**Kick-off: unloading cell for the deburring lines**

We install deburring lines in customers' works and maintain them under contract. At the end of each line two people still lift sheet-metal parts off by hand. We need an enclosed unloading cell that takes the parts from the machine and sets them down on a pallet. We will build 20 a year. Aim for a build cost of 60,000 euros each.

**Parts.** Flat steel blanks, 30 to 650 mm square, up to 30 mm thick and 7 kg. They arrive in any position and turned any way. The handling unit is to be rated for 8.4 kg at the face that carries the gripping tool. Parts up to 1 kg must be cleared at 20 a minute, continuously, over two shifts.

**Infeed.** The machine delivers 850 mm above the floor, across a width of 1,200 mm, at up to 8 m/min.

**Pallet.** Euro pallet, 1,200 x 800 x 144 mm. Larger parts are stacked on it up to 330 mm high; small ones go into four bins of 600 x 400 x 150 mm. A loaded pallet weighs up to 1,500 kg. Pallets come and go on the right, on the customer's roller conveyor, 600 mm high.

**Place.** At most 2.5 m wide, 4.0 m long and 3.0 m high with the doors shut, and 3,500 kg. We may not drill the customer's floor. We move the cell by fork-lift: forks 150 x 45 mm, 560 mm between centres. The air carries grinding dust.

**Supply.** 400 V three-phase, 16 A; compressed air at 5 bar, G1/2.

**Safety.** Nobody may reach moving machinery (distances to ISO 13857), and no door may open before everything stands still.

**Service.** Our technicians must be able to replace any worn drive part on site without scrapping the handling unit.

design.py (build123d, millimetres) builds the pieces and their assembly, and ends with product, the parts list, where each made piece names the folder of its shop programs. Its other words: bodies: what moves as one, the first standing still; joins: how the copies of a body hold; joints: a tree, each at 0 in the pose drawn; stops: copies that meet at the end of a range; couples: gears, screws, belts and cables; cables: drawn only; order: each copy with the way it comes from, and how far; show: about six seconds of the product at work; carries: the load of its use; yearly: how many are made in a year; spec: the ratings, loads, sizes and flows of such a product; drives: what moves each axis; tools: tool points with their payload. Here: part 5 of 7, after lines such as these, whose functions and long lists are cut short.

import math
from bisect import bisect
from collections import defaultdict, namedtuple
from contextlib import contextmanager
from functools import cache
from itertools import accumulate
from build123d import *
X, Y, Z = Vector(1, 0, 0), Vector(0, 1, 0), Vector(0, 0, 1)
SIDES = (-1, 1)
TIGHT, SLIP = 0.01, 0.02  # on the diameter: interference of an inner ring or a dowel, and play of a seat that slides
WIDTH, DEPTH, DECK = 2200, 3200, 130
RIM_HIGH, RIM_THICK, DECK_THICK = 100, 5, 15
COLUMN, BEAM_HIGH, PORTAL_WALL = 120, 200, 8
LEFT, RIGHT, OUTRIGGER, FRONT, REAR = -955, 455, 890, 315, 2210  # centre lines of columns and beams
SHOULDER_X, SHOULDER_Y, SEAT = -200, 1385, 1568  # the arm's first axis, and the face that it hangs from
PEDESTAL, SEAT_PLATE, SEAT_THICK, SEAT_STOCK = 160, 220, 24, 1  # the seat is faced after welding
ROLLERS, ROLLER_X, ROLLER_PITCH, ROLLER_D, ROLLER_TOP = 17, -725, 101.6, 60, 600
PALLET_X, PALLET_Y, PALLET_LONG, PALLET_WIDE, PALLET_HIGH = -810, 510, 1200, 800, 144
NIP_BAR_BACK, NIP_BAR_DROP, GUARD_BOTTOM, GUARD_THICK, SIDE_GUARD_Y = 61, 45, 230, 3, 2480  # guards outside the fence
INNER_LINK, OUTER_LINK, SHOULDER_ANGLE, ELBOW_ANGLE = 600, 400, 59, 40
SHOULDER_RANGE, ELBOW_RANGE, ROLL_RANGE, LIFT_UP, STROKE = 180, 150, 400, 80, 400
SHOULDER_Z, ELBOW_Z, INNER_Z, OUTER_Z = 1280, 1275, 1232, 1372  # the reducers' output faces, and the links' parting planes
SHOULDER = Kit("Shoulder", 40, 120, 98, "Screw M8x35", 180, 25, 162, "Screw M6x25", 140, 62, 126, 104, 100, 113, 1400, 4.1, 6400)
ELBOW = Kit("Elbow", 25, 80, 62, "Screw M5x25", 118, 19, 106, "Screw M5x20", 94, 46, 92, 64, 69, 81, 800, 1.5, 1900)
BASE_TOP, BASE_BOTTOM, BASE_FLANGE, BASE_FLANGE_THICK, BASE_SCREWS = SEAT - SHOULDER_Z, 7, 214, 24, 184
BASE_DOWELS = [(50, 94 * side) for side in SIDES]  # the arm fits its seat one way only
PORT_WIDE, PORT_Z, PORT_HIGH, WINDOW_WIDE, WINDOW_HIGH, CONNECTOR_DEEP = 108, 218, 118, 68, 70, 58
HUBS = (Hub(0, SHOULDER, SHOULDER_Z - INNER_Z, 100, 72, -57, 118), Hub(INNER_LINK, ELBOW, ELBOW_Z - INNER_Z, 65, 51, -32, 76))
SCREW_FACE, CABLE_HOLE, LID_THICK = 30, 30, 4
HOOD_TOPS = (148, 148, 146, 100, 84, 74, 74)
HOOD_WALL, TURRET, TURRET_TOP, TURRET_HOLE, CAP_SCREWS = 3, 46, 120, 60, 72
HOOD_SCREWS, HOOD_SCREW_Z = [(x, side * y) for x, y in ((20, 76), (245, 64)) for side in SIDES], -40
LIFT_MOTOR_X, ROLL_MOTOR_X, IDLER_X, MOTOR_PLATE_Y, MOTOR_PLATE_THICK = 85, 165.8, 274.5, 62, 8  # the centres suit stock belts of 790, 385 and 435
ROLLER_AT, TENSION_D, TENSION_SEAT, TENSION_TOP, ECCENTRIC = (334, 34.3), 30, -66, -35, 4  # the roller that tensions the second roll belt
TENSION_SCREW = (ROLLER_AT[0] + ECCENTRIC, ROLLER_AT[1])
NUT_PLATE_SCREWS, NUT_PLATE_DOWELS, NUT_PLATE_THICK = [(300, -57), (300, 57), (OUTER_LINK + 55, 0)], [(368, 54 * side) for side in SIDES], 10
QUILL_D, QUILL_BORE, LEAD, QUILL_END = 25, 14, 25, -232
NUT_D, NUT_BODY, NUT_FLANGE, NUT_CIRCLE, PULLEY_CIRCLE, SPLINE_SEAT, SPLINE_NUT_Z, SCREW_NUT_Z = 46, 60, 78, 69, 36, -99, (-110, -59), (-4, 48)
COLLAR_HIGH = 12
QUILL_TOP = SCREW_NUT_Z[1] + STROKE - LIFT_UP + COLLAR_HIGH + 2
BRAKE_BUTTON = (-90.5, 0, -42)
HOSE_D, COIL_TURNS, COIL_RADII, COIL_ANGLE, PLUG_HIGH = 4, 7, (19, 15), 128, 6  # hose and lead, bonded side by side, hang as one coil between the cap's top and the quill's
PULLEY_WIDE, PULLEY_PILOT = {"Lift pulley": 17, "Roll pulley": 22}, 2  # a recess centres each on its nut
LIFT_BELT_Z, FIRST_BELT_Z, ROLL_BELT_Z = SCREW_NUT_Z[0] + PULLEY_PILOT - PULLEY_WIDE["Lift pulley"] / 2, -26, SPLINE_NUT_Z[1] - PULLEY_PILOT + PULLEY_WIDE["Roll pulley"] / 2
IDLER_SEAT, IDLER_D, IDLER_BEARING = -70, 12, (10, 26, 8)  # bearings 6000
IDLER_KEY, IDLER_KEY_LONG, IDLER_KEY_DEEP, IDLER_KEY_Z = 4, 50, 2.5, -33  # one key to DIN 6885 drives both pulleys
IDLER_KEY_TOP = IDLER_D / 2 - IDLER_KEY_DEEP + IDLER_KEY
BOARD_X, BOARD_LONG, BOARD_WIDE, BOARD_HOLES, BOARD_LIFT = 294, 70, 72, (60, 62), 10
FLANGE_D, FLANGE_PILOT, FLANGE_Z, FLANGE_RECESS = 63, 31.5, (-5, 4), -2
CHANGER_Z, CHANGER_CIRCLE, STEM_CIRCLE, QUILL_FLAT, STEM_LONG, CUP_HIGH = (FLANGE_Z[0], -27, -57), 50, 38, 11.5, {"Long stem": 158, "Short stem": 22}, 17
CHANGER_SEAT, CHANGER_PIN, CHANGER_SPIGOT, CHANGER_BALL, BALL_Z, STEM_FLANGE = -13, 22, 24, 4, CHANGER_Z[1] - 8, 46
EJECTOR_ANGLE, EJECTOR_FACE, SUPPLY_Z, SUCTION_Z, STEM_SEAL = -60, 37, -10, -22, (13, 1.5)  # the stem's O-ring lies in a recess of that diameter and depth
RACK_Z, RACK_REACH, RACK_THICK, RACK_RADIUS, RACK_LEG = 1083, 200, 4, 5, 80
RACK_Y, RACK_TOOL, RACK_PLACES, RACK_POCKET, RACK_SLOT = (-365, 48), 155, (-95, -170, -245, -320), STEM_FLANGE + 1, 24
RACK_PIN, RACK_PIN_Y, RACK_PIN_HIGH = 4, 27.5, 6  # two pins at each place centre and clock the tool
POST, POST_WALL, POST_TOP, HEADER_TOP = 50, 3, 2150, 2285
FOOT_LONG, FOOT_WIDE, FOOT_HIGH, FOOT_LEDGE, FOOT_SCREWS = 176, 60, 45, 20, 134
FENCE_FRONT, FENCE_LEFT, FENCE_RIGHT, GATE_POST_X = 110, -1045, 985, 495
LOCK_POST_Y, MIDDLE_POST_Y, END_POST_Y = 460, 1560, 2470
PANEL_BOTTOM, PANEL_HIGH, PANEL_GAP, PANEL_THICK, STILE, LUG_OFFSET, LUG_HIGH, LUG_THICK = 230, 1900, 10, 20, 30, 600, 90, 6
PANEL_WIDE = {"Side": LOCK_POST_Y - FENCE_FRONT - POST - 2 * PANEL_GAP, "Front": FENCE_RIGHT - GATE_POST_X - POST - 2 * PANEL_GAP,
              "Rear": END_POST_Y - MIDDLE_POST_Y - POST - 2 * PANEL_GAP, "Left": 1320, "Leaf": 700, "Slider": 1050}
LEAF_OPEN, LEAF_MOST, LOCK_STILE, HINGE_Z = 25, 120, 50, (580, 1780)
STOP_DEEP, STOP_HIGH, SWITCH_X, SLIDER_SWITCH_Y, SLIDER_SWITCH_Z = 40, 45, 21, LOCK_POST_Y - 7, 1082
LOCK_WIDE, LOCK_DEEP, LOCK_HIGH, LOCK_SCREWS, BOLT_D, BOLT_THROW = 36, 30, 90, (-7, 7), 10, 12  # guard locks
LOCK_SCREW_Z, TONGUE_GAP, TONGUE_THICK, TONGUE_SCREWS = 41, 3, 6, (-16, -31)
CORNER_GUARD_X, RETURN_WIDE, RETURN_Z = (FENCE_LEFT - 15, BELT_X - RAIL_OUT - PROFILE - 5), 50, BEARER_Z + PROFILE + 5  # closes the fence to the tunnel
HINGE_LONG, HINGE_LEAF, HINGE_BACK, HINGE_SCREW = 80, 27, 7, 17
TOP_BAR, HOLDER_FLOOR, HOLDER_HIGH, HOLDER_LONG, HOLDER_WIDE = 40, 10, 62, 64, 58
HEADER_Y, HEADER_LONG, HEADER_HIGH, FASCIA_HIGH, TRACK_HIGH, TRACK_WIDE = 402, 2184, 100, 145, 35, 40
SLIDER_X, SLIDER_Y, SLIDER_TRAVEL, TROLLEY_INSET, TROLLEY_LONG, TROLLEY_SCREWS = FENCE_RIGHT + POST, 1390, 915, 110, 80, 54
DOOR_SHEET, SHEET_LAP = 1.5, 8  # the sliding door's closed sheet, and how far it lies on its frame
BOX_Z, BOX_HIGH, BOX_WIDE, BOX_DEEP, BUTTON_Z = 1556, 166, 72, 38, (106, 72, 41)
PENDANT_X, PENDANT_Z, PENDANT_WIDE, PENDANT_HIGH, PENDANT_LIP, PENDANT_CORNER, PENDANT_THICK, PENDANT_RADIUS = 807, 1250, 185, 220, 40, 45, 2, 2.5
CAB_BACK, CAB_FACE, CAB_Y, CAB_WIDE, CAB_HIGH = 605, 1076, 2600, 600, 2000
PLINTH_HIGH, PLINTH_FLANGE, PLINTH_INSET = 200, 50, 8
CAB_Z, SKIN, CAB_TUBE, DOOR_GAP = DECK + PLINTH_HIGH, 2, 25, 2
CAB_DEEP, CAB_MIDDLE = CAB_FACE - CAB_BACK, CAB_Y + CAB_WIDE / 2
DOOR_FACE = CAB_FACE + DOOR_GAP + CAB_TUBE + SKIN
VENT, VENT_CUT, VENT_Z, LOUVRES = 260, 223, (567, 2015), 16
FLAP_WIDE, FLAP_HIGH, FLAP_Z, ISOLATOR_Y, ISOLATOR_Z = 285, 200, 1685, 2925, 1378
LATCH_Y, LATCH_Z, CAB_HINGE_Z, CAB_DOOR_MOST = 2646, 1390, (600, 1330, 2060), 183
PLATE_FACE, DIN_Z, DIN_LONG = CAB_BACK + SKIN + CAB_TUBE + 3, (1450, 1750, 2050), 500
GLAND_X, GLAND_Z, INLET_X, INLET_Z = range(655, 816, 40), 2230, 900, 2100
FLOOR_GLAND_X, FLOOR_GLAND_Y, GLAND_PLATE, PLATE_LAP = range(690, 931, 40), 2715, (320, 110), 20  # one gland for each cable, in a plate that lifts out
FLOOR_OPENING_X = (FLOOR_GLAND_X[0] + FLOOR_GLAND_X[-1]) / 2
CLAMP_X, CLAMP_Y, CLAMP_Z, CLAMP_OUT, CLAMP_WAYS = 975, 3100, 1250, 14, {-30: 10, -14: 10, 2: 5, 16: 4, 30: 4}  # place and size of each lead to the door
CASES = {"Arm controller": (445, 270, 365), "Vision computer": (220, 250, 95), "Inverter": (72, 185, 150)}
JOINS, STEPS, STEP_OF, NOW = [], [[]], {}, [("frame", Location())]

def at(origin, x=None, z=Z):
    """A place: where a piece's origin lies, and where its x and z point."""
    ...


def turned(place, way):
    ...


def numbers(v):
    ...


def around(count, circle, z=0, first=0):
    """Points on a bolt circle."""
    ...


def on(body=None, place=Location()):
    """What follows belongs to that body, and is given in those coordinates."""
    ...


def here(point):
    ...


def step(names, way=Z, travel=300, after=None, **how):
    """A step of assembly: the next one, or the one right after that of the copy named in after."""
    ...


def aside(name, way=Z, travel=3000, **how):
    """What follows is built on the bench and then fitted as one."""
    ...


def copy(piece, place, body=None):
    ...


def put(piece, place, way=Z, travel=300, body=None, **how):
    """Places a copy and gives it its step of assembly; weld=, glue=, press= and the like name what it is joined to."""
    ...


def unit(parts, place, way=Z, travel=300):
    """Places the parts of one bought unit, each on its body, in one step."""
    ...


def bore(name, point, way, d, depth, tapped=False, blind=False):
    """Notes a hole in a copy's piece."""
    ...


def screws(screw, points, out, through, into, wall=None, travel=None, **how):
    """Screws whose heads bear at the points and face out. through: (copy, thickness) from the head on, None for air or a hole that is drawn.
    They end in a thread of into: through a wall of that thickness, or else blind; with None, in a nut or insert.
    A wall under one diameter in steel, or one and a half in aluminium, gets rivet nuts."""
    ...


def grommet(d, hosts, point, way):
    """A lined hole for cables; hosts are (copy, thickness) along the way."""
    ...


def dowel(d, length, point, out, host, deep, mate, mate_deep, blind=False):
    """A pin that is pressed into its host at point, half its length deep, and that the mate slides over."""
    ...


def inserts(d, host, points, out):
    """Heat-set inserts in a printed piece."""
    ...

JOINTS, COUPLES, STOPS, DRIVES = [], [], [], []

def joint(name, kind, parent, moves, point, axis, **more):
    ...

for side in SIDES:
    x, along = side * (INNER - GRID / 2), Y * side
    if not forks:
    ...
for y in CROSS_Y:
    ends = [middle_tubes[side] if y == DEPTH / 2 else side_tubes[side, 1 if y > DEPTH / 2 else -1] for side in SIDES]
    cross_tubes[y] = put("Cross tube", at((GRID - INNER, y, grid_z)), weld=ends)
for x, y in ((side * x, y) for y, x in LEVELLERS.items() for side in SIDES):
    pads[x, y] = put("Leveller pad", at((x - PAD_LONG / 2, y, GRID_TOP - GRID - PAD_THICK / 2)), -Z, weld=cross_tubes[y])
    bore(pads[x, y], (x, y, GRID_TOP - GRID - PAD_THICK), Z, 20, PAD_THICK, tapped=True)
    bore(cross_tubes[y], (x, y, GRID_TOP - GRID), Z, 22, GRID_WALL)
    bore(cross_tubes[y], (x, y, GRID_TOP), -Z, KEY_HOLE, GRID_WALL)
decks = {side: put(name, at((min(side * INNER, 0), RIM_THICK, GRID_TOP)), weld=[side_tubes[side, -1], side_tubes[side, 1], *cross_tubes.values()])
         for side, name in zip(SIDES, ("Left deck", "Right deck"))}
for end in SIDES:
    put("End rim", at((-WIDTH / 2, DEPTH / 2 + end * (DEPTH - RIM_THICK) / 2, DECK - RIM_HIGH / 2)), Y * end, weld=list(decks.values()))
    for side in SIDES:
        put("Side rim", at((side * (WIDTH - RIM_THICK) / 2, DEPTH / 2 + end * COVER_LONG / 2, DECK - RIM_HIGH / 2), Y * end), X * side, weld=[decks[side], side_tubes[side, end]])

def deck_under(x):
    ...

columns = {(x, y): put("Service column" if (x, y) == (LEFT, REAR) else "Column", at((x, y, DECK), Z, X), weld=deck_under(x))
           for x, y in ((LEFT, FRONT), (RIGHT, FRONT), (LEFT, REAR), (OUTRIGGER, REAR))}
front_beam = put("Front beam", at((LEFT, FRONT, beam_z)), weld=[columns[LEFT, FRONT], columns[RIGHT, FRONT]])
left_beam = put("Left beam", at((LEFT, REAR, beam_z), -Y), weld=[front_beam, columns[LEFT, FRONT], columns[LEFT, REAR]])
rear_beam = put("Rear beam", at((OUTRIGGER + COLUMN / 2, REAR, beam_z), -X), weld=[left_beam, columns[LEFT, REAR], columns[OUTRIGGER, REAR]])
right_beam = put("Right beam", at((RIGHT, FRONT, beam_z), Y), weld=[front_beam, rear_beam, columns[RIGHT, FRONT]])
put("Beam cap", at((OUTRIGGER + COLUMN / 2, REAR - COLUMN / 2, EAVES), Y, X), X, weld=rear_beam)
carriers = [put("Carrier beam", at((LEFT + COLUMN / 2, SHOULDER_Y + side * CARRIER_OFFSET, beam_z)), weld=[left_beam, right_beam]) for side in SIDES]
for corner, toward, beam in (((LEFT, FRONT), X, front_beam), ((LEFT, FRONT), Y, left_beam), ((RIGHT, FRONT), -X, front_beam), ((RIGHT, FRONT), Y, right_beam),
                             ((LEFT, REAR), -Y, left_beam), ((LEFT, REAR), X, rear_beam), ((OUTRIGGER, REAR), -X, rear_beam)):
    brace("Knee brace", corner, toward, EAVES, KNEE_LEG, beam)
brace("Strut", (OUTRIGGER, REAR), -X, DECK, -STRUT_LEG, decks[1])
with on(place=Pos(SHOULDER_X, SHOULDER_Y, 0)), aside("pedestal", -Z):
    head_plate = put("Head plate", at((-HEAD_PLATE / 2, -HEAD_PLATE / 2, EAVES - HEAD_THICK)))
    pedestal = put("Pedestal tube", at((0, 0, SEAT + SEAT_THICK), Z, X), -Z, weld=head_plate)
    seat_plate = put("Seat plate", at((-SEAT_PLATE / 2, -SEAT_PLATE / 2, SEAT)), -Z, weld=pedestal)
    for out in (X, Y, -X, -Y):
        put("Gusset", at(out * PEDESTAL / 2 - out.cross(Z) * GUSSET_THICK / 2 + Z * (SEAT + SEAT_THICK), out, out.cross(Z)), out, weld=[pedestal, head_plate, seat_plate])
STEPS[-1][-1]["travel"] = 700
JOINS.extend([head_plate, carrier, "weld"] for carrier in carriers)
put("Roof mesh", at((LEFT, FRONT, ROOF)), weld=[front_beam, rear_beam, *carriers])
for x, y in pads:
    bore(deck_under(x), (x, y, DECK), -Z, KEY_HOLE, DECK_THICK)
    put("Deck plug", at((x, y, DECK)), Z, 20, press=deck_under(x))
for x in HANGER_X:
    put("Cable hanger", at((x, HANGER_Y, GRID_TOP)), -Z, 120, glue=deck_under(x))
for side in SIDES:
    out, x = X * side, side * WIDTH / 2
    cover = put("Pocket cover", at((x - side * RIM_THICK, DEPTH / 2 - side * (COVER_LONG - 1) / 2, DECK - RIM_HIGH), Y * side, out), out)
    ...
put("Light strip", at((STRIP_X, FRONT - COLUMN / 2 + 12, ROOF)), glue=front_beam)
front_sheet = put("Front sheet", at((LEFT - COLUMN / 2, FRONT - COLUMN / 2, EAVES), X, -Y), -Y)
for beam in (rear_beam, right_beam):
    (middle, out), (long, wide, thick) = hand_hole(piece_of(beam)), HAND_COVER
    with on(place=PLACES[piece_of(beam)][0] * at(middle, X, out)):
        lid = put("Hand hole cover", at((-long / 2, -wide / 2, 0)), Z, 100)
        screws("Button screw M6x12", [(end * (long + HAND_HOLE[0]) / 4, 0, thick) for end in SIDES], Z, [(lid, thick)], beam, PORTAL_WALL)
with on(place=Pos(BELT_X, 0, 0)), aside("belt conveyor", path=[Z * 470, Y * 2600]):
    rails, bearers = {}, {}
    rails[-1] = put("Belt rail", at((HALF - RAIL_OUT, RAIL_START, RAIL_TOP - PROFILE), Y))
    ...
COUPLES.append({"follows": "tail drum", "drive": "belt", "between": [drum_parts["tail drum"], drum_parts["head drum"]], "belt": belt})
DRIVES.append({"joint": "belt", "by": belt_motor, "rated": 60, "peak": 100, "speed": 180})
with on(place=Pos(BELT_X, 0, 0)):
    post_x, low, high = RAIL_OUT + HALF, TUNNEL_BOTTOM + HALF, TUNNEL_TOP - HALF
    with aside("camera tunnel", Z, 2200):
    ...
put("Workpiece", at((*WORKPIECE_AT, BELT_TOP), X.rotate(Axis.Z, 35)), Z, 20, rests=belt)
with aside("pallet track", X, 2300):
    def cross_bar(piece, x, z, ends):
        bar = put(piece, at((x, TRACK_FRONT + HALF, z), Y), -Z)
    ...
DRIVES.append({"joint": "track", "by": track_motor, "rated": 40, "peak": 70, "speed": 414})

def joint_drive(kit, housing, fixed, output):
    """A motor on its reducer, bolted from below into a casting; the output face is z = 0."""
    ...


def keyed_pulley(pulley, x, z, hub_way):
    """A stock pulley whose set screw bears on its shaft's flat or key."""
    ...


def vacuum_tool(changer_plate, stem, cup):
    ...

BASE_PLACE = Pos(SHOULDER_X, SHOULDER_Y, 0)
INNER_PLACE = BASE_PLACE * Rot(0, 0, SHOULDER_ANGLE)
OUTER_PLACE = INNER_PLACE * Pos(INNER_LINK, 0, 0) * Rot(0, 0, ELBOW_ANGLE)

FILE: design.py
with aside("arm", path=[-Z * 15, -Y * 500, X * 2600]):
    with on(place=BASE_PLACE * Pos(0, 0, SHOULDER_Z)):
        arm_base = put("Arm base", at((0, 0, 0)))
        for x, y in BASE_DOWELS:
            dowel(10, 24, (x, y, BASE_TOP), Z, arm_base, 13, seat_plate, SEAT_THICK, blind=True)
        connector = put("Arm connector", at((-BASE_FLANGE / 2, 0, PORT_Z), -Y, -X), -X)
        screws("Screw M5x20", [(-BASE_FLANGE / 2 - 8, 44 * u, PORT_Z + 44 * v) for u in SIDES for v in SIDES], -X, [(connector, 8)], arm_base)
        shoulder_output, shoulder_motor = joint_drive(SHOULDER, arm_base, "frame", "inner link")
        # Over their whole ranges the arm would reach the fence and the braces, and the quill the belt: the controller's safe zones keep them off
        joint("shoulder", "hinge", "frame", "inner link", (0, 0, 0), Z, range=[-SHOULDER_RANGE - SHOULDER_ANGLE, SHOULDER_RANGE - SHOULDER_ANGLE])
    with on("inner link", INNER_PLACE):
        inner_link = put("Inner link", at((0, 0, INNER_Z)), -Z)
    with on("outer link", OUTER_PLACE * Pos(0, 0, OUTER_Z)), aside("outer link", Z, 150):
        outer_link = put("Outer link", at((0, 0, 0)))
        with on(place=Pos(0, 0, ELBOW_Z - OUTER_Z)):
            elbow_output, elbow_motor = joint_drive(ELBOW, outer_link, "outer link", "inner link")
            joint("elbow", "hinge", "inner link", "outer link", (0, 0, 0), Z, range=[-ELBOW_RANGE - ELBOW_ANGLE, ELBOW_RANGE - ELBOW_ANGLE])
        bore(outer_link, BRAKE_BUTTON, X, 12, 14, tapped=True)
        put("Brake button", at(BRAKE_BUTTON, z=-X), -X, 25)
        quill_axis = Vector(OUTER_LINK, 0, 0)
        spline_race, spline_nut = unit([("Spline nut race", None), ("Spline nut", "spline nut")], at(quill_axis), -Z)
        screws("Screw M4x16", [quill_axis + p for p in around(6, NUT_CIRCLE, SPLINE_SEAT - 7)], -Z, [(spline_race, 7)], outer_link)
        with on("spline nut"):
            pulley_top = ROLL_BELT_Z + PULLEY_WIDE["Roll pulley"] / 2
            roll_pulley = put("Roll pulley", at(quill_axis + Z * pulley_top, X, -Z))
            screws("Screw M4x30", [quill_axis + p for p in around(4, PULLEY_CIRCLE, pulley_top, 45)], Z, [(roll_pulley, pulley_top - SPLINE_NUT_Z[1])], spline_nut)
        with on("idler"), aside("idler", Z, 150):
            idler = put("Idler shaft", at((IDLER_X, 0, 0)))
            put("Idler key", at((IDLER_X + IDLER_KEY_TOP - IDLER_KEY, 0, IDLER_KEY_Z), Z, X), X, 20, press=idler)
            pinion = keyed_pulley("Idler pinion", IDLER_X, ROLL_BELT_Z, Z)
            wheel = keyed_pulley("Idler wheel", IDLER_X, FIRST_BELT_Z, Z)
            low_bearing, high_bearing = (unit([("Idler bearing outer", "outer link"), ("Idler bearing inner", "idler")], at((IDLER_X, 0, z)), Z * end) for z, end in zip((IDLER_SEAT, 0), SIDES))
        tension_hub, tension_roller = unit([("Tension hub", None), ("Tension roller", "tension roller")], at((*ROLLER_AT, 0)))
        screws("Screw M5x40", [(*TENSION_SCREW, TENSION_TOP)], Z, [(tension_hub, TENSION_TOP - TENSION_SEAT)], outer_link)
        second_belt = put("Second roll belt", at((IDLER_X, 0, ROLL_BELT_Z)), in_place="wound")
        servos, motor_pulleys = {}, {}  # the arm is closed: the servos' heat, some 55 W, leaves through their plates into the casting
        for name, x, z, hub_way in (("Lift", LIFT_MOTOR_X, LIFT_BELT_Z, -Z), ("Roll", ROLL_MOTOR_X, FIRST_BELT_Z, Z)):
            spinning = f"{name.lower()} rotor"
            with aside(f"{name.lower()} motor", Z, 150):
                carrier = put("Servo plate", at((x, 0, 0)))
                servos[name] = unit([(f"{name} servo", None), (f"{name} servo shaft", spinning)], at((x, 0, MOTOR_PLATE_THICK)))
                screws("Screw M5x16", [p + X * x for p in around(4, 70, MOTOR_PLATE_THICK + 7, 45)], Z, [(servos[name][0], 7)], carrier, MOTOR_PLATE_THICK)
                with on(spinning):
                    motor_pulleys[name] = keyed_pulley(f"{name} motor pulley", x, z, hub_way)
            screws("Screw M6x20", [(x, side * MOTOR_PLATE_Y, MOTOR_PLATE_THICK) for side in SIDES], Z, [(None, MOTOR_PLATE_THICK)], outer_link)
            joint(spinning, "hinge", "outer link", spinning, (x, 0, 0), Z)
            if name == "Lift":  # this endless belt goes round the roll motor's shaft and the quill, so it comes before both
                lift_belt = put("Lift belt", at((x, 0, z)), in_place="wound")
        first_belt = put("First roll belt", at((ROLL_MOTOR_X, 0, FIRST_BELT_Z)), in_place="wound")
        with aside("nut plate", Z, 150):
            nut_plate = put("Nut plate", at((0, 0, 0)))
            screw_race, screw_nut, quill = unit([("Screw nut race", None), ("Screw nut", "screw nut"), ("Quill", "quill")], at(quill_axis), Z, 400)
            screws("Screw M4x16", [quill_axis + p for p in around(6, NUT_CIRCLE, NUT_PLATE_THICK + 7, 30)], Z, [(screw_race, 7)], nut_plate, NUT_PLATE_THICK)
            with on("screw nut"):
                pulley_under = LIFT_BELT_Z - PULLEY_WIDE["Lift pulley"] / 2
                lift_pulley = put("Lift pulley", at(quill_axis + Z * pulley_under), -Z)
                screws("Screw M4x25", [quill_axis + p for p in around(4, PULLEY_CIRCLE, pulley_under, 45)], -Z, [(lift_pulley, SCREW_NUT_Z[0] - pulley_under)], screw_nut)
        STEPS[-1][-1]["travel"] = 350
        bore(nut_plate, (*TENSION_SCREW, NUT_PLATE_THICK), -Z, 16, NUT_PLATE_THICK)  # for the keys that set the roller
        for x, y in NUT_PLATE_DOWELS:
            dowel(5, 16, (x, y, 0), Z, outer_link, 9, nut_plate, NUT_PLATE_THICK, blind=True)
        JOINS.extend([[low_bearing[0], outer_link, "glue"], [high_bearing[0], nut_plate, "glue"], [low_bearing[1], idler, "press"], [high_bearing[1], idler, "press"]])
        screws("Screw M5x20", [(x, y, NUT_PLATE_THICK) for x, y in NUT_PLATE_SCREWS], Z, [(nut_plate, NUT_PLATE_THICK)], outer_link)
        collars = [put("Quill collar", at(quill_axis + Z * z), way, 100, "quill", clamp=quill) for z, way in ((SCREW_NUT_Z[1] + STROKE - LIFT_UP, Z), (SPLINE_NUT_Z[0] - LIFT_UP - COLLAR_HIGH, -Z))]
        put("Quill plug", at(quill_axis + Z * QUILL_TOP, X.rotate(Axis.Z, COIL_ANGLE)), Z, 20, "quill", press=quill)
        corners = [Vector(BOARD_X + u * BOARD_HOLES[0] / 2, v * BOARD_HOLES[1] / 2, NUT_PLATE_THICK) for u in SIDES for v in SIDES]
        step([copy("Board spacer", at(p)) for p in corners])
        put("Link board", at((BOARD_X, 0, NUT_PLATE_THICK + BOARD_LIFT)))
        screws("Screw M3x20", [p + Z * (BOARD_LIFT + 1.6) for p in corners], Z, [(None, BOARD_LIFT + 1.6)], nut_plate, NUT_PLATE_THICK)
        with aside("hood", Z, 500):
            hood = put("Hood", at((0, 0, 0)))
            inserts(5, hood, [(x, y, 0) for x, y in HOOD_SCREWS], -Z)
            with aside("quill cap", Z, 100):
                inserts(4, put("Quill cap", at(quill_axis + Z * TURRET_TOP)), [quill_axis + p for p in around(3, CAP_SCREWS, TURRET_TOP)], -Z)
            screws("Screw M4x12", [quill_axis + p for p in around(3, CAP_SCREWS, TURRET_TOP - 4)], -Z, [(hood, 4)], None)
            bore(hood, (0, 0, HOOD_TOPS[0] + 1.5), -Z, 16.3, 9.5)
            put("Status lamp", at((0, 0, HOOD_TOPS[0] + 1.5)))
            put("Lamp nut", at((0, 0, HOOD_TOPS[0] - 11)), -Z, 30)
        screws("Screw M5x50", [(x, y, HOOD_SCREW_Z) for x, y in HOOD_SCREWS], -Z, [(outer_link, -HOOD_SCREW_Z)], None, travel=80)
        joint("roll", "hinge", "outer link", "spline nut", quill_axis + Z * SPLINE_SEAT, Z, range=[-ROLL_RANGE, ROLL_RANGE])
        joint("lift", "slide", "spline nut", "quill", quill_axis + Z * SPLINE_SEAT, Z, range=[LIFT_UP - STROKE, LIFT_UP])
        joint("screw nut", "hinge", "outer link", "screw nut", quill_axis + Z * NUT_PLATE_THICK, Z)
        joint("idler", "hinge", "outer link", "idler", (IDLER_X, 0, FIRST_BELT_Z), Z)
        joint("tension roller", "hinge", "outer link", "tension roller", (*ROLLER_AT, ROLL_BELT_Z), Z)
    with on("inner link", INNER_PLACE * Pos(0, 0, INNER_Z)):
        for hub, output in zip(HUBS, (shoulder_output, elbow_output)):
            screws(hub.kit.output_screw, [p + X * hub.x for p in around(8, hub.kit.output_circle, SCREW_FACE)], -Z, [(inner_link, hub.face - SCREW_FACE)], output, hub.kit.flange_top, 120)
            lid = put(f"{hub.kit.name} lid", at((hub.x, 0, hub.under)), -Z)
            screws("Button screw M4x12", [p + X * hub.x for p in around(4, hub.lid + hub.opening / 2, hub.under - LID_THICK, 45)], -Z, [(lid, LID_THICK)], inner_link)
    with on("quill", OUTER_PLACE * Pos(OUTER_LINK, 0, OUTER_Z + QUILL_END)):
        with aside("tool", -Z, 60):
            with on(place=Rot(0, 0, EJECTOR_ANGLE)):
                changer = copy("Changer head", at((0, 0, 0)))
                balls = {copy("Changer ball", at(way * CHANGER_SPIGOT / 2 + Z * BALL_Z)): numbers(turned(NOW[-1][1], way * -2.1)) for way in around(3, 2)}  # and how each draws back to unlock
                step([changer, *balls])
            tool_flange = put("Tool flange", at((0, 0, 0)))
            with on(place=Rot(0, 0, EJECTOR_ANGLE)):
                dowel(6, 12, (-CHANGER_CIRCLE / 2, 0, FLANGE_Z[0]), Z, changer, 6, tool_flange, FLANGE_Z[1] - FLANGE_Z[0], blind=True)
                screws("Screw M6x16", around(4, CHANGER_CIRCLE, CHANGER_SEAT, 45), -Z, [(changer, FLANGE_Z[0] - CHANGER_SEAT)], tool_flange, FLANGE_Z[1] - FLANGE_Z[0])
                changer_plate = put("Changer plate", at((0, 0, 0)), -Z, 30, aside=balls)
                ejector = put("Ejector", at((0, 0, 0)), X)
                screws("Screw M4x25", [(55, 7 * side, CHANGER_Z[1] + 11) for side in SIDES], X, [(ejector, 18)], changer)
                vacuum_tool(changer_plate, "Long stem", "Small cup")
        for z in (10.5, 20.5):
            bore(tool_flange, (21, 0, z), -X, 6, 9.5, tapped=True)
            put("Tool set screw", at((QUILL_FLAT + 10, 0, z), Y, X), X, 12)
        CHANGER_POINT, TOOL_POINT = here((0, 0, CHANGER_Z[1])), here((0, 0, CHANGER_Z[2] - STEM_LONG["Long stem"] - CUP_HIGH))
for u in SIDES:
    screws("Screw M12x45", [(SHOULDER_X + u * BASE_SCREWS / 2, SHOULDER_Y + v * BASE_SCREWS / 2, SEAT + SEAT_THICK) for v in SIDES], Z, [(seat_plate, SEAT_THICK)], arm_base, BASE_FLANGE_THICK + 3,
           path=[Z * 50, X * u * 1400])
STOPS += [{"joint": "lift", "at": LIFT_UP - STROKE, "between": [collars[0], screw_nut]}, {"joint": "lift", "at": LIFT_UP, "between": [collars[1], spline_nut]}]
COUPLES += [{"follows": "screw nut", "drive": "lift", "ratio": -360 / LEAD, "between": [screw_nut, quill], "unit": True},
            {"follows": "lift rotor", "drive": "screw nut", "between": [motor_pulleys["Lift"], lift_pulley], "belt": lift_belt},
            {"follows": "idler", "drive": "roll", "between": [pinion, roll_pulley], "belt": second_belt},
            {"follows": "tension roller", "drive": "idler", "between": [tension_roller, pinion], "belt": second_belt, "crossed": True},
            {"follows": "roll rotor", "drive": "idler", "between": [motor_pulleys["Roll"], wheel], "belt": first_belt}]
DRIVES += [{"joint": "shoulder", "by": shoulder_motor, "rated": 140, "peak": 420, "speed": 385},
           {"joint": "elbow", "by": elbow_motor, "rated": 51, "peak": 127, "speed": 620},
           {"joint": "lift", "by": servos["Lift"], "rated": 400, "peak": 1200, "speed": 1250, "brake": True, "with": "roll"},
           {"joint": "roll", "by": servos["Roll"], "rated": 7, "peak": 21, "speed": 2000, "brake": True}]

# Tool rack with three more tools and a free place for the first, and the air inlet, on the rear left column
with on(place=Pos(LEFT + COLUMN / 2, REAR, RACK_Z)):
    rack = put("Tool rack", at((0, 0, 0)), X, 100)
    screws("Screw M8x12", [(RACK_THICK, 28 * side, RACK_LEG - 25) for side in SIDES], X, [(rack, RACK_THICK)], columns[LEFT, REAR], PORTAL_WALL)
    for point in ((RACK_TOOL, y + side * RACK_PIN_Y, 0) for y in RACK_PLACES for side in SIDES):
        bore(rack, point, -Z, RACK_PIN - TIGHT, RACK_THICK)
        put("Rack pin", at(point), Z, 10, press=rack)
    for y, stem, cup in zip(RACK_PLACES, ("Short stem", "Short stem", "Long stem"), ("Large cup", "Fine cup", "Medium cup")):
        with on(place=Pos(RACK_TOOL, y, -CHANGER_Z[2])), aside(f"tool with {cup.lower()}", path=[Z * 15, X * 200]):
            vacuum_tool(put("Changer plate", at((0, 0, 0)), rests=rack), stem, cup)
with on(place=at((LEFT, REAR + COLUMN / 2, 1500), -X, Y)):
    air_unit = put("Air unit", at((0, 0, 0)), Z, 100)
    screws("Screw M6x12", [(37 * side, 18, 4) for side in SIDES], Z, [(air_unit, 4)], columns[LEFT, REAR], PORTAL_WALL)

# The pallet comes in through the side opening
with on("pallet"), aside("loaded pallet", X, 2200):
    pallet = put("Pallet", at((PALLET_X, PALLET_Y, ROLLER_TOP)))
    for u in (1, 3):
        for v in (1, 3):
            put("Bin", at((PALLET_X + u * PALLET_LONG / 4, PALLET_Y + v * PALLET_WIDE / 4, ROLLER_TOP + PALLET_HIGH)), rests=pallet)
# The pallet rides 560 on the track's own rollers, and then runs out onto the customer's conveyor
joint("pallet", "slide", "frame", "pallet", (PALLET_X + PALLET_LONG / 2, PALLET_Y + PALLET_WIDE / 2, ROLLER_TOP), X, range=[0, 560], lifts_off=True, comes_out=True)
STOPS.append({"joint": "pallet", "at": 0, "between": [pallet, pallet_stops[0]]})
COUPLES.append({"follows": "pallet", "drive": "roller 9", "between": [pallet, rollers[8]], "friction": True})

# Fence posts, each welded to its foot and lugs
def fence_post(piece, x, y, foot_along, lugs, top=None):
    """lugs: (the way to the panel, the way into the cell, the lug's piece)."""
    welded = {}
    with aside(f"post at {x} {y}", path=[Z * 5, X * math.copysign(700, x)]):
        across = foot_along.cross(Z)
        foot = put("Post foot", at(Vector(x, y, DECK) - across * FOOT_WIDE / 2, foot_along, across))
        post = put(piece, at((x, y, DECK + FOOT_HIGH), Z, X), weld=foot)
        for toward, inward, lug in lugs:
            for row in SIDES:
                up = inward.cross(toward)
                root = Vector(x, y, PANEL_BOTTOM + PANEL_HIGH / 2 + row * LUG_OFFSET) + toward * POST / 2 + inward * PANEL_THICK / 2 - up * LUG_HIGH / 2
                welded[tuple(toward), row] = put(lug, at(root, toward, inward), toward, weld=post)
        if top:
            put("Post cap", at((x, y, top)), press=post)
    screws("Screw M10x30", [Vector(x, y, DECK + FOOT_LEDGE) + foot_along * end * FOOT_SCREWS / 2 for end in SIDES], Z, [(foot, FOOT_LEDGE)], deck_under(x), DECK_THICK)
    return post, welded


def mesh_frame(size, stiles, top_rail=None):
    """A welded frame along x with its mesh, or the sliding door's sheet, on its +y side."""
    wide = PANEL_WIDE[size]
    first = put(stiles[0], at((STILE / 2, 0, 0), Z, Y))
    rails = [put(name or f"{size} rail", at((STILE, 0, z)), X, weld=first) for name, z in ((None, PANEL_THICK / 2), (None, PANEL_HIGH / 2), (top_rail, PANEL_HIGH - PANEL_THICK / 2))]
    second = put(stiles[1], at((wide - STILE / 2, 0, 0), Z, Y), X, weld=rails)
    if size == "Slider":  # closed, because the shifted pallet stops close behind it
        put("Slider sheet", at((wide - STILE + SHEET_LAP, PANEL_THICK / 2, PANEL_THICK - SHEET_LAP), -X, Y), Y, weld=rails)
    else:
        put(f"{size} mesh", at((wide - STILE / 2, PANEL_THICK / 2, PANEL_THICK / 2), -X, Y), Y, weld=rails)
    return first, second, rails[-1]


def fence_panel(size, x, y, along, start_lugs, end_lugs):
    with on(place=at((x, y, PANEL_BOTTOM), along)):
        with aside(f"panel at {x} {y}", -Y, 600):
            stiles = mesh_frame(size, ["Panel stile"] * 2)[:2]
        for stile, u, lugs, toward in zip(stiles, (STILE / 2, PANEL_WIDE[size] - STILE / 2), (start_lugs, end_lugs), (along, -along)):
            for row in SIDES:
                point = Vector(u, PANEL_THICK / 2 + LUG_THICK, PANEL_HIGH / 2 + row * LUG_OFFSET)
                bore(lugs[tuple(toward), row], point, -Y, 9, LUG_THICK)  # wide, to take up the welding's error
                screws("Flange screw M6x16", [point], Y, [(None, LUG_THICK)], stile, 2, path=[Y * 20, X * math.copysign(45, PANEL_WIDE[size] / 2 - u), -Y * 600])


def hinge_on(door, post, stile, axis, toward, back, opened=0, post_layers=(), wall=2):
    """A butt hinge whose leaves lie on faces that look away from back; toward points to the door."""
    flat_place = at(axis, toward, toward.cross(back))
    swung = Pos(axis) * Rot(0, 0, opened) * Pos(-Vector(axis)) * flat_place
    leaves = [copy("Fixed hinge leaf", flat_place, "frame"), copy("Moving hinge leaf", swung, door)]
    step(leaves, -back.rotate(Axis.Z, opened / 2), 100)
    for body, place, side, layers, into in (("frame", flat_place, -1, [(leaves[0], 3), *post_layers], post), (door, swung, 1, [(leaves[1], 3)], stile)):
        with on(body, place):
            screws("Button screw M5x16", [(side * HINGE_SCREW, HINGE_BACK - 3, z) for z in (-25, 25)], -Y, layers, into, wall if side < 0 else 2)
    return leaves


def guard_lock(door, shut, place, into, wall=None):
    """A lock whose bolt drops through the eye of the door's tongue, once the door stands at shut."""
    name = f"{door} bolt"
    with on(place=place):
        case, bolt = unit([("Door switch", "frame"), ("Lock bolt", name)], at((0, 0, 0)), Y, 100)
        screws("Screw M4x40", [(u, LOCK_DEEP / 2, LOCK_SCREW_Z) for u in LOCK_SCREWS], Y, [(case, LOCK_DEEP)], into, wall)
        joint(name, "slide", "frame", name, (0, 0, 0), -Z, range=[0, BOLT_THROW], after={door: shut})
    STOPS.extend({"joint": name, "at": end, "between": [bolt, case]} for end in (0, BOLT_THROW))
    DRIVES.append({"joint": name, "by": [case, bolt], "rated": 10, "peak": 20, "speed": 100})


LUG, panel_start = "Panel lug", POST / 2 + PANEL_GAP
left_gate, left_gate_lugs = fence_post("Left gate post", FENCE_LEFT, FENCE_FRONT, Y, [(Y, X, LUG)])
right_gate, right_gate_lugs = fence_post("Right gate post", GATE_POST_X, FENCE_FRONT, Y, [(X, Y, LUG)])
corner_post, corner_lugs = fence_post("Corner post", FENCE_RIGHT, FENCE_FRONT, Y, [(-X, Y, LUG), (Y, -X, LUG)], POST_TOP)
lock_post, lock_lugs = fence_post("Lock post", FENCE_RIGHT, LOCK_POST_Y, X, [(-Y, -X, LUG)], HEADER_TOP)
guide_post, guide_lugs = fence_post("Guide post", FENCE_RIGHT, MIDDLE_POST_Y, X, [(Y, -X, LUG)], HEADER_TOP)
end_post, end_lugs = fence_post("End post", FENCE_RIGHT, END_POST_Y, X, [(-Y, -X, LUG)], HEADER_TOP)
_, middle_lugs = fence_post("Fence post", FENCE_LEFT, MIDDLE_POST_Y, Y, [(-Y, X, "Long lug"), (Y, X, LUG)], POST_TOP)
last_post, last_lugs = fence_post("Fence post", FENCE_LEFT, END_POST_Y, Y, [(-Y, X, LUG)], POST_TOP)
guard_back = END_POST_Y + POST / 2 + GUARD_THICK
corner_guard = put("Corner guard", at((CORNER_GUARD_X[0], guard_back, PANEL_BOTTOM), X, -Y), Y, weld=last_post, after=last_post)
put("Guard return", at((CORNER_GUARD_X[1] - GUARD_THICK / 2, guard_back + RETURN_WIDE / 2, RETURN_Z), Z, Y), Y, weld=corner_guard, after=corner_guard)
fence_panel("Front", GATE_POST_X + panel_start, FENCE_FRONT, X, right_gate_lugs, corner_lugs)
fence_panel("Side", FENCE_RIGHT, FENCE_FRONT + panel_start, Y, corner_lugs, lock_lugs)
fence_panel("Rear", FENCE_RIGHT, MIDDLE_POST_Y + panel_start, Y, guide_lugs, end_lugs)
fence_panel("Rear", FENCE_LEFT, END_POST_Y - panel_start, -Y, last_lugs, middle_lugs)
fence_panel("Left", FENCE_LEFT, FENCE_FRONT + panel_start + PANEL_WIDE["Left"], -Y, middle_lugs, left_gate_lugs)

# Double door and its top bar
fence_face, bar_z = FENCE_FRONT - POST / 2, POST_TOP + HOLDER_FLOOR + TOP_BAR / 2
meeting_x = FENCE_LEFT + panel_start + PANEL_WIDE["Leaf"] + PANEL_GAP / 2
with aside("top bar", Z, 200):
    top_bar = put("Top bar", at((FENCE_LEFT - HOLDER_LONG / 2, FENCE_FRONT, bar_z)))
    stop_face, stop_under = fence_face + PANEL_THICK, bar_z - TOP_BAR / 2 - STOP_HIGH
    door_stop = put("Door stop", at((meeting_x - 45, stop_face + STOP_DEEP / 2, stop_under + STOP_HIGH / 2)), -Z, weld=top_bar)
    holders = {}
    for side, x in zip(SIDES, (FENCE_LEFT, GATE_POST_X)):
        holders[side] = put("Bar holder", at((x, FENCE_FRONT, POST_TOP), X * side), X * side)
        cheek = (HOLDER_WIDE - TOP_BAR) / 2
        with on(place=at((x, FENCE_FRONT, 0), X * side)):
            inserts(5, holders[side], [(0, side * (POST_WALL + 0.3 - POST / 2), POST_TOP - 22)], -Y * side)
        screws("Button screw M6x70", [(x, FENCE_FRONT - HOLDER_WIDE / 2, bar_z)], -Y, [(holders[side], cheek), (top_bar, TOP_BAR), (holders[side], cheek)], None)
        put("Nut", at((x, FENCE_FRONT + HOLDER_WIDE / 2, bar_z), X, Y), Y, 20)  # the screw is a cross pin, and this self-locking nut is only snug
    lock_z, leaf_names = stop_under - 5, {-1: "left door", 1: "right door"}
    for side, door in leaf_names.items():  # a magnet of 20 N keeps each leaf against the stop until its lock has closed
        x = meeting_x + side * SWITCH_X
        bore(door_stop, (x, stop_face, stop_under + 7.5), Y, 10.1, 5, blind=True)
        put("Door magnet", at((x, stop_face, stop_under + 7.5), z=Y), -Y, 10, glue=door_stop)
        guard_lock(door, -LEAF_OPEN, at((x, stop_face + STOP_DEEP + LOCK_DEEP / 2, lock_z)), door_stop)
for side, x, post in zip(SIDES, (FENCE_LEFT, GATE_POST_X), (left_gate, right_gate)):
    screws("Button screw M5x12", [(x, fence_face, POST_TOP - 22)], -Y, [(post, POST_WALL)], None)
    door, toward, opened = leaf_names[side], X * -side, side * LEAF_OPEN
    axis = Vector(x, fence_face - HINGE_BACK, 0) + toward * (POST + PANEL_GAP) / 2
    shut = at((PANEL_GAP / 2 if side < 0 else -PANEL_GAP / 2 - PANEL_WIDE["Leaf"], HINGE_BACK + PANEL_THICK / 2, PANEL_BOTTOM))
    with on(door, Pos(axis) * Rot(0, 0, opened) * shut), aside(door, -Y, 800):
        stiles = mesh_frame("Leaf", ["Hinge stile", "Closing stile"] if side < 0 else ["Door stile", "Hinge stile"])[:2][::-side]
        closing = stiles[1]
        if side > 0:
            spacers = [put("Stile spacer", at((-PANEL_GAP / 2, 0, z), Z, Y), -X, weld=closing) for z in (150, 1000, 1650)]
            closing = put("Lock stile", at((-PANEL_GAP - LOCK_STILE / 2, 0, 0), Z, Y), -X, weld=spacers)
        tag_at = Vector(meeting_x + side * SWITCH_X - axis.X - shut.position.X, PANEL_THICK / 2, lock_z - TONGUE_GAP - PANEL_BOTTOM)
        tag = put("Leaf tag", at(tag_at), Y)
        screws("Screw M4x16", [tag_at + Vector(0, TONGUE_THICK, z) for z in TONGUE_SCREWS], Y, [(tag, TONGUE_THICK)], closing, 2)
    for z in HINGE_Z:
        hinge_on(door, post, stiles[0], axis + Z * z, toward, Y, opened, wall=POST_WALL)
    joint(door, "hinge", "frame", door, axis + Z * HINGE_Z[0], Z * side, range=[-LEAF_OPEN, LEAF_MOST - LEAF_OPEN], holds_by="hand")
    STOPS.append({"joint": door, "at": -LEAF_OPEN, "between": [closing, door_stop]})

# Sliding door and its header
track_z, post_face = HEADER_TOP - HEADER_HIGH, FENCE_RIGHT + POST / 2


def track_stop(end, trolley_at):
    y = SLIDER_Y + trolley_at + end * (TROLLEY_LONG / 2 + 15)
    stop = put("Track stop", at((SLIDER_X, y, track_z)), Y * end)
    screws("Button screw M6x40", [(SLIDER_X, y, track_z + 5 - TRACK_HIGH)], -Z, [(stop, TRACK_HIGH - 8), (track, 3)], header, 3)
    return stop


with aside("header with sliding door", X, 500):
    header = put("Header", at((SLIDER_X, HEADER_Y, HEADER_TOP - HEADER_HIGH / 2), Y))
    track = put("Door track", at((SLIDER_X, HEADER_Y, track_z)), -Z, weld=header)
    put("Fascia", at((SLIDER_X + POST / 2, HEADER_Y, HEADER_TOP - FASCIA_HIGH), Y, X), X, weld=header)
    track_stops = {1: track_stop(1, PANEL_WIDE["Slider"] - TROLLEY_INSET)}
    with on("sliding door", at((SLIDER_X, SLIDER_Y, PANEL_BOTTOM), Y)), aside("sliding door", -X, 2300):
        handle_stile, _, hanger_rail = mesh_frame("Slider", ["Handle stile", "Door stile"], "Hanger rail")
        trolleys = []
        for u in (TROLLEY_INSET, PANEL_WIDE["Slider"] - TROLLEY_INSET):
            trolleys.append(put("Trolley", at((u, 0, track_z - PANEL_BOTTOM), -Y)))
            screws("Button screw M5x16", [(u + TROLLEY_SCREWS * end, 0, PANEL_HIGH + 4) for end in SIDES], Z, [(trolleys[-1], 4)], hanger_rail, 2)
        lock_plate = put("Lock plate", at((-33, -PANEL_THICK / 2, 792), X, -Y), -Y)
        screws("Button screw M5x12", [(STILE / 2, -PANEL_THICK / 2 - 3, z) for z in (815, 881)], -Y, [(lock_plate, 3)], handle_stile, 2)
        tag_at = Vector(SLIDER_SWITCH_Y - SLIDER_Y + SLIDER_TRAVEL, -PANEL_THICK / 2, SLIDER_SWITCH_Z - TONGUE_GAP - PANEL_BOTTOM)
        tag = put("Slider tag", at(tag_at), Y)
        screws("Button screw M4x10", [tag_at + Vector(0, -3, z) for z in TONGUE_SCREWS], -Y, [(lock_plate, 3)], tag, TONGUE_THICK)
    track_stops[-1] = track_stop(-1, TROLLEY_INSET - SLIDER_TRAVEL)
    for end, trolley in zip(SIDES, trolleys):
        STOPS.append({"joint": "sliding door", "at": 0 if end > 0 else -SLIDER_TRAVEL, "between": [trolley, track_stops[end]]})
        put("Header cap", at((SLIDER_X, HEADER_Y + (end > 0) * HEADER_LONG, HEADER_TOP - HEADER_HIGH / 2), X * -end, Y * end), Y * end, 30, press=header)

for post, y in ((lock_post, LOCK_POST_Y), (guide_post, MIDDLE_POST_Y), (end_post, END_POST_Y)):
    points = [Vector(post_face - POST_WALL, y, HEADER_TOP - drop) for drop in (30, 75)]
    for point in points:  # for the screw and its key
        bore(post, point - X * (POST - POST_WALL), X, 12, POST_WALL)
    screws("Button screw M6x16", points, -X, [(post, POST_WALL)], header, 3, POST + 18)
door_guide = put("Door guide", at((post_face, MIDDLE_POST_Y + 20, PANEL_BOTTOM)), path=[-Z * 12, X * 200])
screws("Screw M5x55", [(post_face + 45, MIDDLE_POST_Y + 11 * end, PANEL_BOTTOM - 9) for end in SIDES], X, [(door_guide, 45)], guide_post, POST_WALL)
door_fork = put("Door fork", at((post_face, LOCK_POST_Y, PANEL_BOTTOM)), X, 100)
screws("Screw M5x60", [(post_face + POST, LOCK_POST_Y - 6, PANEL_BOTTOM + rise) for rise in (-8, 28)], X, [(door_fork, POST)], lock_post, POST_WALL)
guard_lock("sliding door", -SLIDER_TRAVEL, at((post_face + LOCK_DEEP / 2, SLIDER_SWITCH_Y, SLIDER_SWITCH_Z), -Y), lock_post, POST_WALL)
joint("sliding door", "slide", "frame", "sliding door", (SLIDER_X, SLIDER_Y + TROLLEY_INSET, track_z - TRACK_HIGH / 2), Y, range=[-SLIDER_TRAVEL, 0])

# Button box and pendant holder on the corner post
with on(place=at((post_face, fence_face, BOX_Z), Y, X)), aside("button box", Z, 100):
    button_box, corners = put("Button box", at((0, 0, 0))), [Vector(u, v, BOX_DEEP) for u in (26, BOX_WIDE - 10) for v in (14, BOX_HIGH - 14)]
    inserts(4, button_box, corners, Z)
    inserts(5, button_box, [(0, v, 22) for v in (8, BOX_HIGH - 8)], -X)
    with aside("button plate", Z, 60):
        button_plate = put("Button plate", at((0, 5, BOX_DEEP)))
        put("Stop collar", at((BOX_WIDE / 2, BUTTON_Z[0], BOX_DEEP + 2)))
        for name, v in zip(("Stop button", "Reset button", "Key switch"), BUTTON_Z):
            bore(button_plate, (BOX_WIDE / 2, v, BOX_DEEP + 2), -Z, 22.3, 2)
            put(name, at((BOX_WIDE / 2, v, BOX_DEEP + 2 + (name == "Stop button"))))
            put("Button nut", at((BOX_WIDE / 2, v, BOX_DEEP - 5)), -Z, 40)
    screws("Button screw M4x10", [corner + Z * 2 for corner in corners], Z, [(button_plate, 2)], None)
for z in (BOX_Z, BOX_Z + BOX_HIGH - 16):
    strap = put("Box strap", at((post_face - 20, fence_face, z), X, -Y), -Y)
    screws("Button screw M5x12", [(post_face - 12, fence_face - 3, z + 8)], -Y, [(strap, 3)], corner_post, POST_WALL)
    screws("Button screw M5x12", [(post_face + 22, fence_face - 3, z + 8)], -Y, [(strap, 3)], None)
pendant = put("Pendant holder", at((PENDANT_X, fence_face, PENDANT_Z), X, -Y), -Y)
for rise in (85, 150):  # for the pendant's hook
    bore(pendant, (PENDANT_X + 45, fence_face, PENDANT_Z + rise), -Y, 8, PENDANT_THICK)
screws("Button screw M6x16", [(FENCE_RIGHT - 8, fence_face - PENDANT_THICK, PENDANT_Z + rise) for rise in (45, 175)], -Y, [(pendant, PENDANT_THICK)], corner_post, POST_WALL)

# Plinth
with aside("plinth", X, 800):
    plinth_z, plinth, y0 = DECK + PLINTH_HIGH / 2, {}, CAB_Y + PLINTH_INSET
    fronts = [put("Plinth back", at((CAB_BACK, y0, plinth_z), Y, X))]
    for end in SIDES:
        plinth[end] = put("Plinth side", at((CAB_BACK + CAB_DEEP / 2 + end * (CAB_DEEP / 2 - PLINTH_FLANGE), CAB_MIDDLE + end * (CAB_WIDE / 2 - PLINTH_INSET), plinth_z), -X * end, -Y * end), X, weld=fronts)
    fronts.append(put("Plinth front", at((CAB_FACE, y0, plinth_z), Y, -X), X, weld=list(plinth.values())))
    for end in SIDES:
        for front, x in zip(fronts, (CAB_BACK, CAB_FACE - PLINTH_FLANGE)):
            put("Plinth corner", at((x, CAB_MIDDLE + end * (CAB_WIDE / 2 - PLINTH_INSET) + SKIN * (end > 0), DECK), X, -Y), Y * end, weld=front)
for end in SIDES:
    anchors = [Vector(x, CAB_MIDDLE + end * (CAB_WIDE / 2 - 34), DECK + 3) for x in (CAB_BACK + 130, CAB_FACE - 130)]
    for point in anchors:  # for the key
        bore(plinth[end], point + Z * (PLINTH_HIGH - 3), -Z, 20, 3)
    screws("Screw M10x16", anchors, Z, [(plinth[end], 3)], decks[1], DECK_THICK, PLINTH_HIGH + 20)


def earth_lug(point, out, along):
    """Gives the last points of the earth wire."""
    put("Earth lug", at(point, along, out), out, 20)
    return [(NOW[-1][0], Vector(here(point + out * 3 + along * length))) for length in (60, 24)]


def earthed(host, point, out, along):
    """A stud on a sheet, with its lug and nut."""
    put("Earth stud", at(point, along, out), out, 20, weld=host)
    wire_end = earth_lug(Vector(point) + out * 2, out, along)
    put("Earth nut", at(Vector(point) + out * 3, along, out), out, 20)
    return wire_end


def gland(wall, point, out, d):
    piece = {25: "Gland", 20: "Small gland", 16: "Fine gland"}[d]
    bore(wall, point, -out, d + 0.3, SKIN)
    put(piece, at(point, X, out), out, 30)
    put(f"{piece} nut", at(Vector(point) - out * SKIN, X, -out), -out, 15)


# Cabinet
deck_earth = Vector(CAB_BACK - 90, FLOOR_GLAND_Y + 50, DECK)  # a spot behind the plinth, kept free of paint
earths = {"deck": earth_lug(deck_earth, Z, X)}
grommet(12, [(fronts[0], 3)], (CAB_BACK, deck_earth.Y, DECK + 30), X)
screws("Flange screw M6x12", [deck_earth + Z], Z, [(None, 1)], decks[1], DECK_THICK)
with aside("cabinet", path=[Z * 110, Y * 900]):
    frame_x, frame_y = (CAB_BACK + SKIN + CAB_TUBE / 2, CAB_FACE - CAB_TUBE / 2), {end: CAB_MIDDLE + end * (CAB_WIDE / 2 - SKIN - CAB_TUBE / 2) for end in SIDES}
    levels = (CAB_Z + SKIN + CAB_TUBE / 2, CAB_Z + CAB_HIGH - SKIN - CAB_TUBE / 2)
    floor = put("Cabinet floor", at((CAB_BACK + SKIN, CAB_Y + SKIN, CAB_Z)))
    uprights = {(k, end): put(("Back upright", "Latch upright" if end < 0 else "Hinge upright")[k], at((frame_x[k], frame_y[end], CAB_Z + SKIN), Z, X), weld=floor) for k in (0, 1) for end in SIDES}
    for z in levels:
        cabinet_rails = [put("Depth rail", at((frame_x[0] + CAB_TUBE / 2, frame_y[end], z)), Y * end, weld=[uprights[0, end], uprights[1, end]]) for end in SIDES]
        cabinet_rails += [put("Width rail", at((frame_x[k], frame_y[-1] + CAB_TUBE / 2, z), Y), X * (2 * k - 1), weld=[uprights[k, -1], uprights[k, 1]]) for k in (0, 1)]
    put("Cabinet roof", at((CAB_BACK + SKIN, CAB_Y + SKIN, CAB_Z + CAB_HIGH - SKIN)), weld=cabinet_rails)
    put("Cabinet back", at((CAB_BACK, CAB_Y + SKIN, CAB_Z), Y, X), -X, weld=[uprights[0, -1], uprights[0, 1]])
    with on(place=Pos(0, FLOOR_GLAND_Y, CAB_Z + 2 * SKIN)):
        with aside("gland plate", Z, 200):
            gland_plate = put("Gland plate", at((FLOOR_OPENING_X - GLAND_PLATE[0] / 2, -GLAND_PLATE[1] / 2, -SKIN)))
            for x, d in zip(FLOOR_GLAND_X, (16, 20, 20, 16, 16, 16, 16)):
                gland(gland_plate, (x, 0, 0), Z, d)
        screws("Screw M5x12", [(FLOOR_OPENING_X + u * (GLAND_PLATE[0] / 2 - PLATE_LAP), end * (GLAND_PLATE[1] - PLATE_LAP) / 2, 0) for u in (-1, 0, 1) for end in SIDES], Z, [(gland_plate, SKIN)], floor, SKIN)
    earths["floor"] = earthed(floor, (CAB_FACE - 130, CAB_MIDDLE - 80, CAB_Z + SKIN), Z, -X)
    mounting = put("Mounting plate", at((PLATE_FACE - 3, CAB_Y + 5, CAB_Z + 60), Y, X), Y, 700)
    for end in SIDES:
        screws("Screw M5x12", [(PLATE_FACE, frame_y[end], z) for z in (450, 1260, 2210)], X, [(mounting, 3)], uprights[0, end], 2)
    devices = {}
    with on(place=at((PLATE_FACE, CAB_MIDDLE, 0), Y, X)):
        for name, u, v in (("Arm controller", 0, 620), ("Vision computer", -110, 1050), ("Inverter", 80, 1050), ("Inverter", 180, 1050)):
            device, (wide, high, _) = put(name, at((u, v, 0)), Z, 700), CASES[name]
            devices[device] = u, v
            columns_u = [0] if wide < 100 else [end * (wide / 2 - 25) for end in SIDES]
            screws("Screw M6x12", [(u + du, v + end * (high / 2 + 8), 3) for du in columns_u for end in SIDES], Z, [(device, 3)], mounting, 3)
        for v, row in zip(DIN_Z, ((("Power supply", -220), ("Safety controller", -130), ("PLC", -60), ("Network switch", 100), ("Encoder splitter", 150)),
                                  (("Breaker", -220), ("Breaker", -160), ("Breaker", -100), ("Contactor", 20), ("Contactor", 80)), (("Terminal strip", -200),))):
            rail = put("DIN rail", at((0, v, 0)))
            screws("Button screw M5x10", [(end * (DIN_LONG / 2 - 12), v, 1) for end in SIDES], Z, [(rail, 1)], mounting, 3)
            for name, u in row:
                devices[put(name, at((u, v, 0)), Z, 700, snap=rail)] = u, v
    side_panels = {}
    for end, name in zip(SIDES, ("Gland side", "Hinge side")):
        y = CAB_MIDDLE + end * CAB_WIDE / 2
        with aside(name.lower(), Y * end, 300):
            side_panels[end] = put(name, at((CAB_BACK, y + SKIN * (end < 0), CAB_Z), X, -Y))
            earths[end] = earthed(side_panels[end], (CAB_FACE - 130, y - end * SKIN, 1950), -Y * end, -X)
            if end < 0:
                for x in GLAND_X:
                    gland(side_panels[end], (x, y, GLAND_Z), -Y, 25 if x == GLAND_X[-1] else 20)
                guard = put("Cabinet guard", at((FENCE_RIGHT - POST / 2, y, PANEL_BOTTOM), Z, -Y), -Y)  # closes the slot to the fence's end post
                screws("Button screw M5x12", [(FENCE_RIGHT - POST / 2 - 17, y - 3, PANEL_BOTTOM + rise) for rise in (250, 950, 1650)], -Y, [(guard, 3)], side_panels[end], SKIN)
            else:
                inlet_at = Vector(INLET_X, y, INLET_Z)
                bore(side_panels[end], inlet_at, -Y, 53, SKIN)
                inlet = put("Mains inlet", at(inlet_at, X, Y), Y, 60)
                screws("Screw M4x16", [inlet_at + Vector(33 * u, 6, 33 * v) for u in SIDES for v in SIDES], Y, [(inlet, 6)], side_panels[end], SKIN)
                put("Cable clamp", at((CLAMP_X, y - SKIN, CLAMP_Z), X, -Y), -Y, glue=side_panels[end])
        for k in (0, 1):
            screws("Button screw M5x12", [(frame_x[k], y, z) for z in (420, 1330 + 90 * (end > 0 and k == 1), 2230)], Y * end, [(side_panels[end], SKIN)], uprights[k, end], 2)
for end in SIDES:
    screws("Screw M6x12", [(x, CAB_MIDDLE + end * (CAB_WIDE / 2 - 44), CAB_Z + SKIN) for x in (CAB_BACK + 90, CAB_FACE - 70)], Z, [(floor, SKIN)], plinth[end], 3)
with on("cabinet door", at((DOOR_FACE, 0, 0), Y, X)), aside("cabinet door", path=[X * 20, Z * 600]):
    skin = put("Cabinet door", at((CAB_Y, CAB_Z, -SKIN)))
    behind = -SKIN - CAB_TUBE / 2
    door_stiles = [put(name, at((CAB_MIDDLE + end * (CAB_WIDE - CAB_TUBE) / 2, CAB_Z, behind), Y), -Z, weld=skin) for end, name in zip(SIDES, ("Cabinet door stile", "Cabinet hinge stile"))]
    for z in (CAB_Z + CAB_TUBE / 2, CAB_Z + CAB_HIGH - CAB_TUBE / 2):
        put("Cabinet door rail", at((CAB_Y + CAB_TUBE, z, behind)), -Z, weld=[skin, *door_stiles])
    gasket = put("Door gasket", at((CAB_Y, CAB_Z, CAB_FACE - DOOR_FACE)), -Z, glue=door_stiles)
    put("Cable clamp", at((CLAMP_Y, CLAMP_Z, -SKIN), X, -Z), -Z, glue=skin)
    earths["door"] = earthed(skin, (CLAMP_Y + 30, CLAMP_Z + 220, -SKIN), -Z, -Y)
    for name, z in zip(("Filter fan", "Outlet filter"), VENT_Z):
        vent = put(name, at((CAB_MIDDLE, z, 0)))
        screws("Screw M4x10", [(CAB_MIDDLE + u * 120, z + v * 100, -SKIN) for u in SIDES for v in SIDES], -Z, [(skin, SKIN)], vent)
    service = unit([("Service frame", None), ("Service flap", None)], at((CAB_MIDDLE + 15, FLAP_Z, 0)))[0]
    screws("Screw M4x10", [(CAB_MIDDLE + 15 + u * 130, FLAP_Z + v * 70, -SKIN) for u in SIDES for v in SIDES], -Z, [(skin, SKIN)], service)
    bore(skin, (ISOLATOR_Y, ISOLATOR_Z, 0), -Z, 14, SKIN)
    main_switch = put("Main switch", at((ISOLATOR_Y, ISOLATOR_Z, -SKIN)), -Z)
    switch_handle = put("Switch handle", at((ISOLATOR_Y, ISOLATOR_Z, 0)))
    screws("Button screw M4x20", [p + Vector(ISOLATOR_Y, ISOLATOR_Z, 8) for p in around(2, 96, first=45)], Z, [(switch_handle, 8), (skin, SKIN)], main_switch)
    bore(skin, (LATCH_Y, LATCH_Z, 0), -Z, 22.3, SKIN)
    dish, lever = unit([("Handle dish", None), ("Handle lever", "cabinet latch")], at((LATCH_Y, LATCH_Z, 0)))
    screws("Screw M4x10", [(LATCH_Y, LATCH_Z - drop, -SKIN) for drop in (30, 110)], -Z, [(skin, SKIN)], dish)
    with on("cabinet latch"):
        tongue_z = CAB_FACE - CAB_TUBE - DOOR_FACE - 4
        tongue = put("Latch tongue", at((LATCH_Y, LATCH_Z, tongue_z)), -Z)
        screws("Flange screw M5x10", [(LATCH_Y, LATCH_Z, tongue_z)], -Z, [(None, 0.2)], lever)
hinge_axis = Vector(CAB_FACE + DOOR_GAP / 2, CAB_Y + CAB_WIDE + HINGE_BACK, 0)
for z in CAB_HINGE_Z:
    hinge_on("cabinet door", uprights[1, 1], door_stiles[1], hinge_axis + Z * z, X, -Y, post_layers=[(side_panels[1], SKIN)])
joint("cabinet door", "hinge", "frame", "cabinet door", hinge_axis + Z * CAB_HINGE_Z[1], Z, range=[0, CAB_DOOR_MOST], after={"cabinet latch": 90}, holds_by="hand")
# The lever folds into its dish, which keeps it from turning; the fold is left off
joint("cabinet latch", "hinge", "cabinet door", "cabinet latch", (DOOR_FACE, LATCH_Y, LATCH_Z), X, range=[0, 90], holds_by=[dish, lever])

# Cables and hoses run inside the beams and posts and under the deck
CABLES, POWER, SIGNAL, SERVO, DATA, AIR, EARTH = [], "black rubber", "#77797a plastic", "#e07818 plastic", "#3f9a4c plastic", "#6d8fb5 plastic", "#9fbe2a plastic"


def route(body, place, *points):
    return [(body, (place * Pos(point)).position) for point in points]


def cell(*points):
    return route("frame", Location(), *points)


def lay(d, finish, corners, coiled=()):
    """A cable in straight runs between its corners, where it bends at 3.3 diameters; it may go on as a coil."""
    ways = [(b - a).normalized() for (_, a), (_, b) in zip(corners, corners[1:])]
    through = [(*corners[0], ways[0])]
    for (body, point), before, after in zip(corners[1:], ways, ways[1:]):
        back = 3.3 * d * math.tan(math.radians(before.get_angle(after) / 2))
        through += [(body, point - before * back, before), (body, point + after * back, after)] if back > 0.1 else [(body, point, after)]
    CABLES.append({"d": d, "finish": finish, "through": [[body, numbers(point), numbers(way)] for body, point, way in (*through, (*corners[-1], ways[-1]), *coiled)]})


PANEL_PLACE, DOOR_PLACE = at((PLATE_FACE, CAB_MIDDLE, 0), Y, X), at((DOOR_FACE, 0, 0), Y, X)
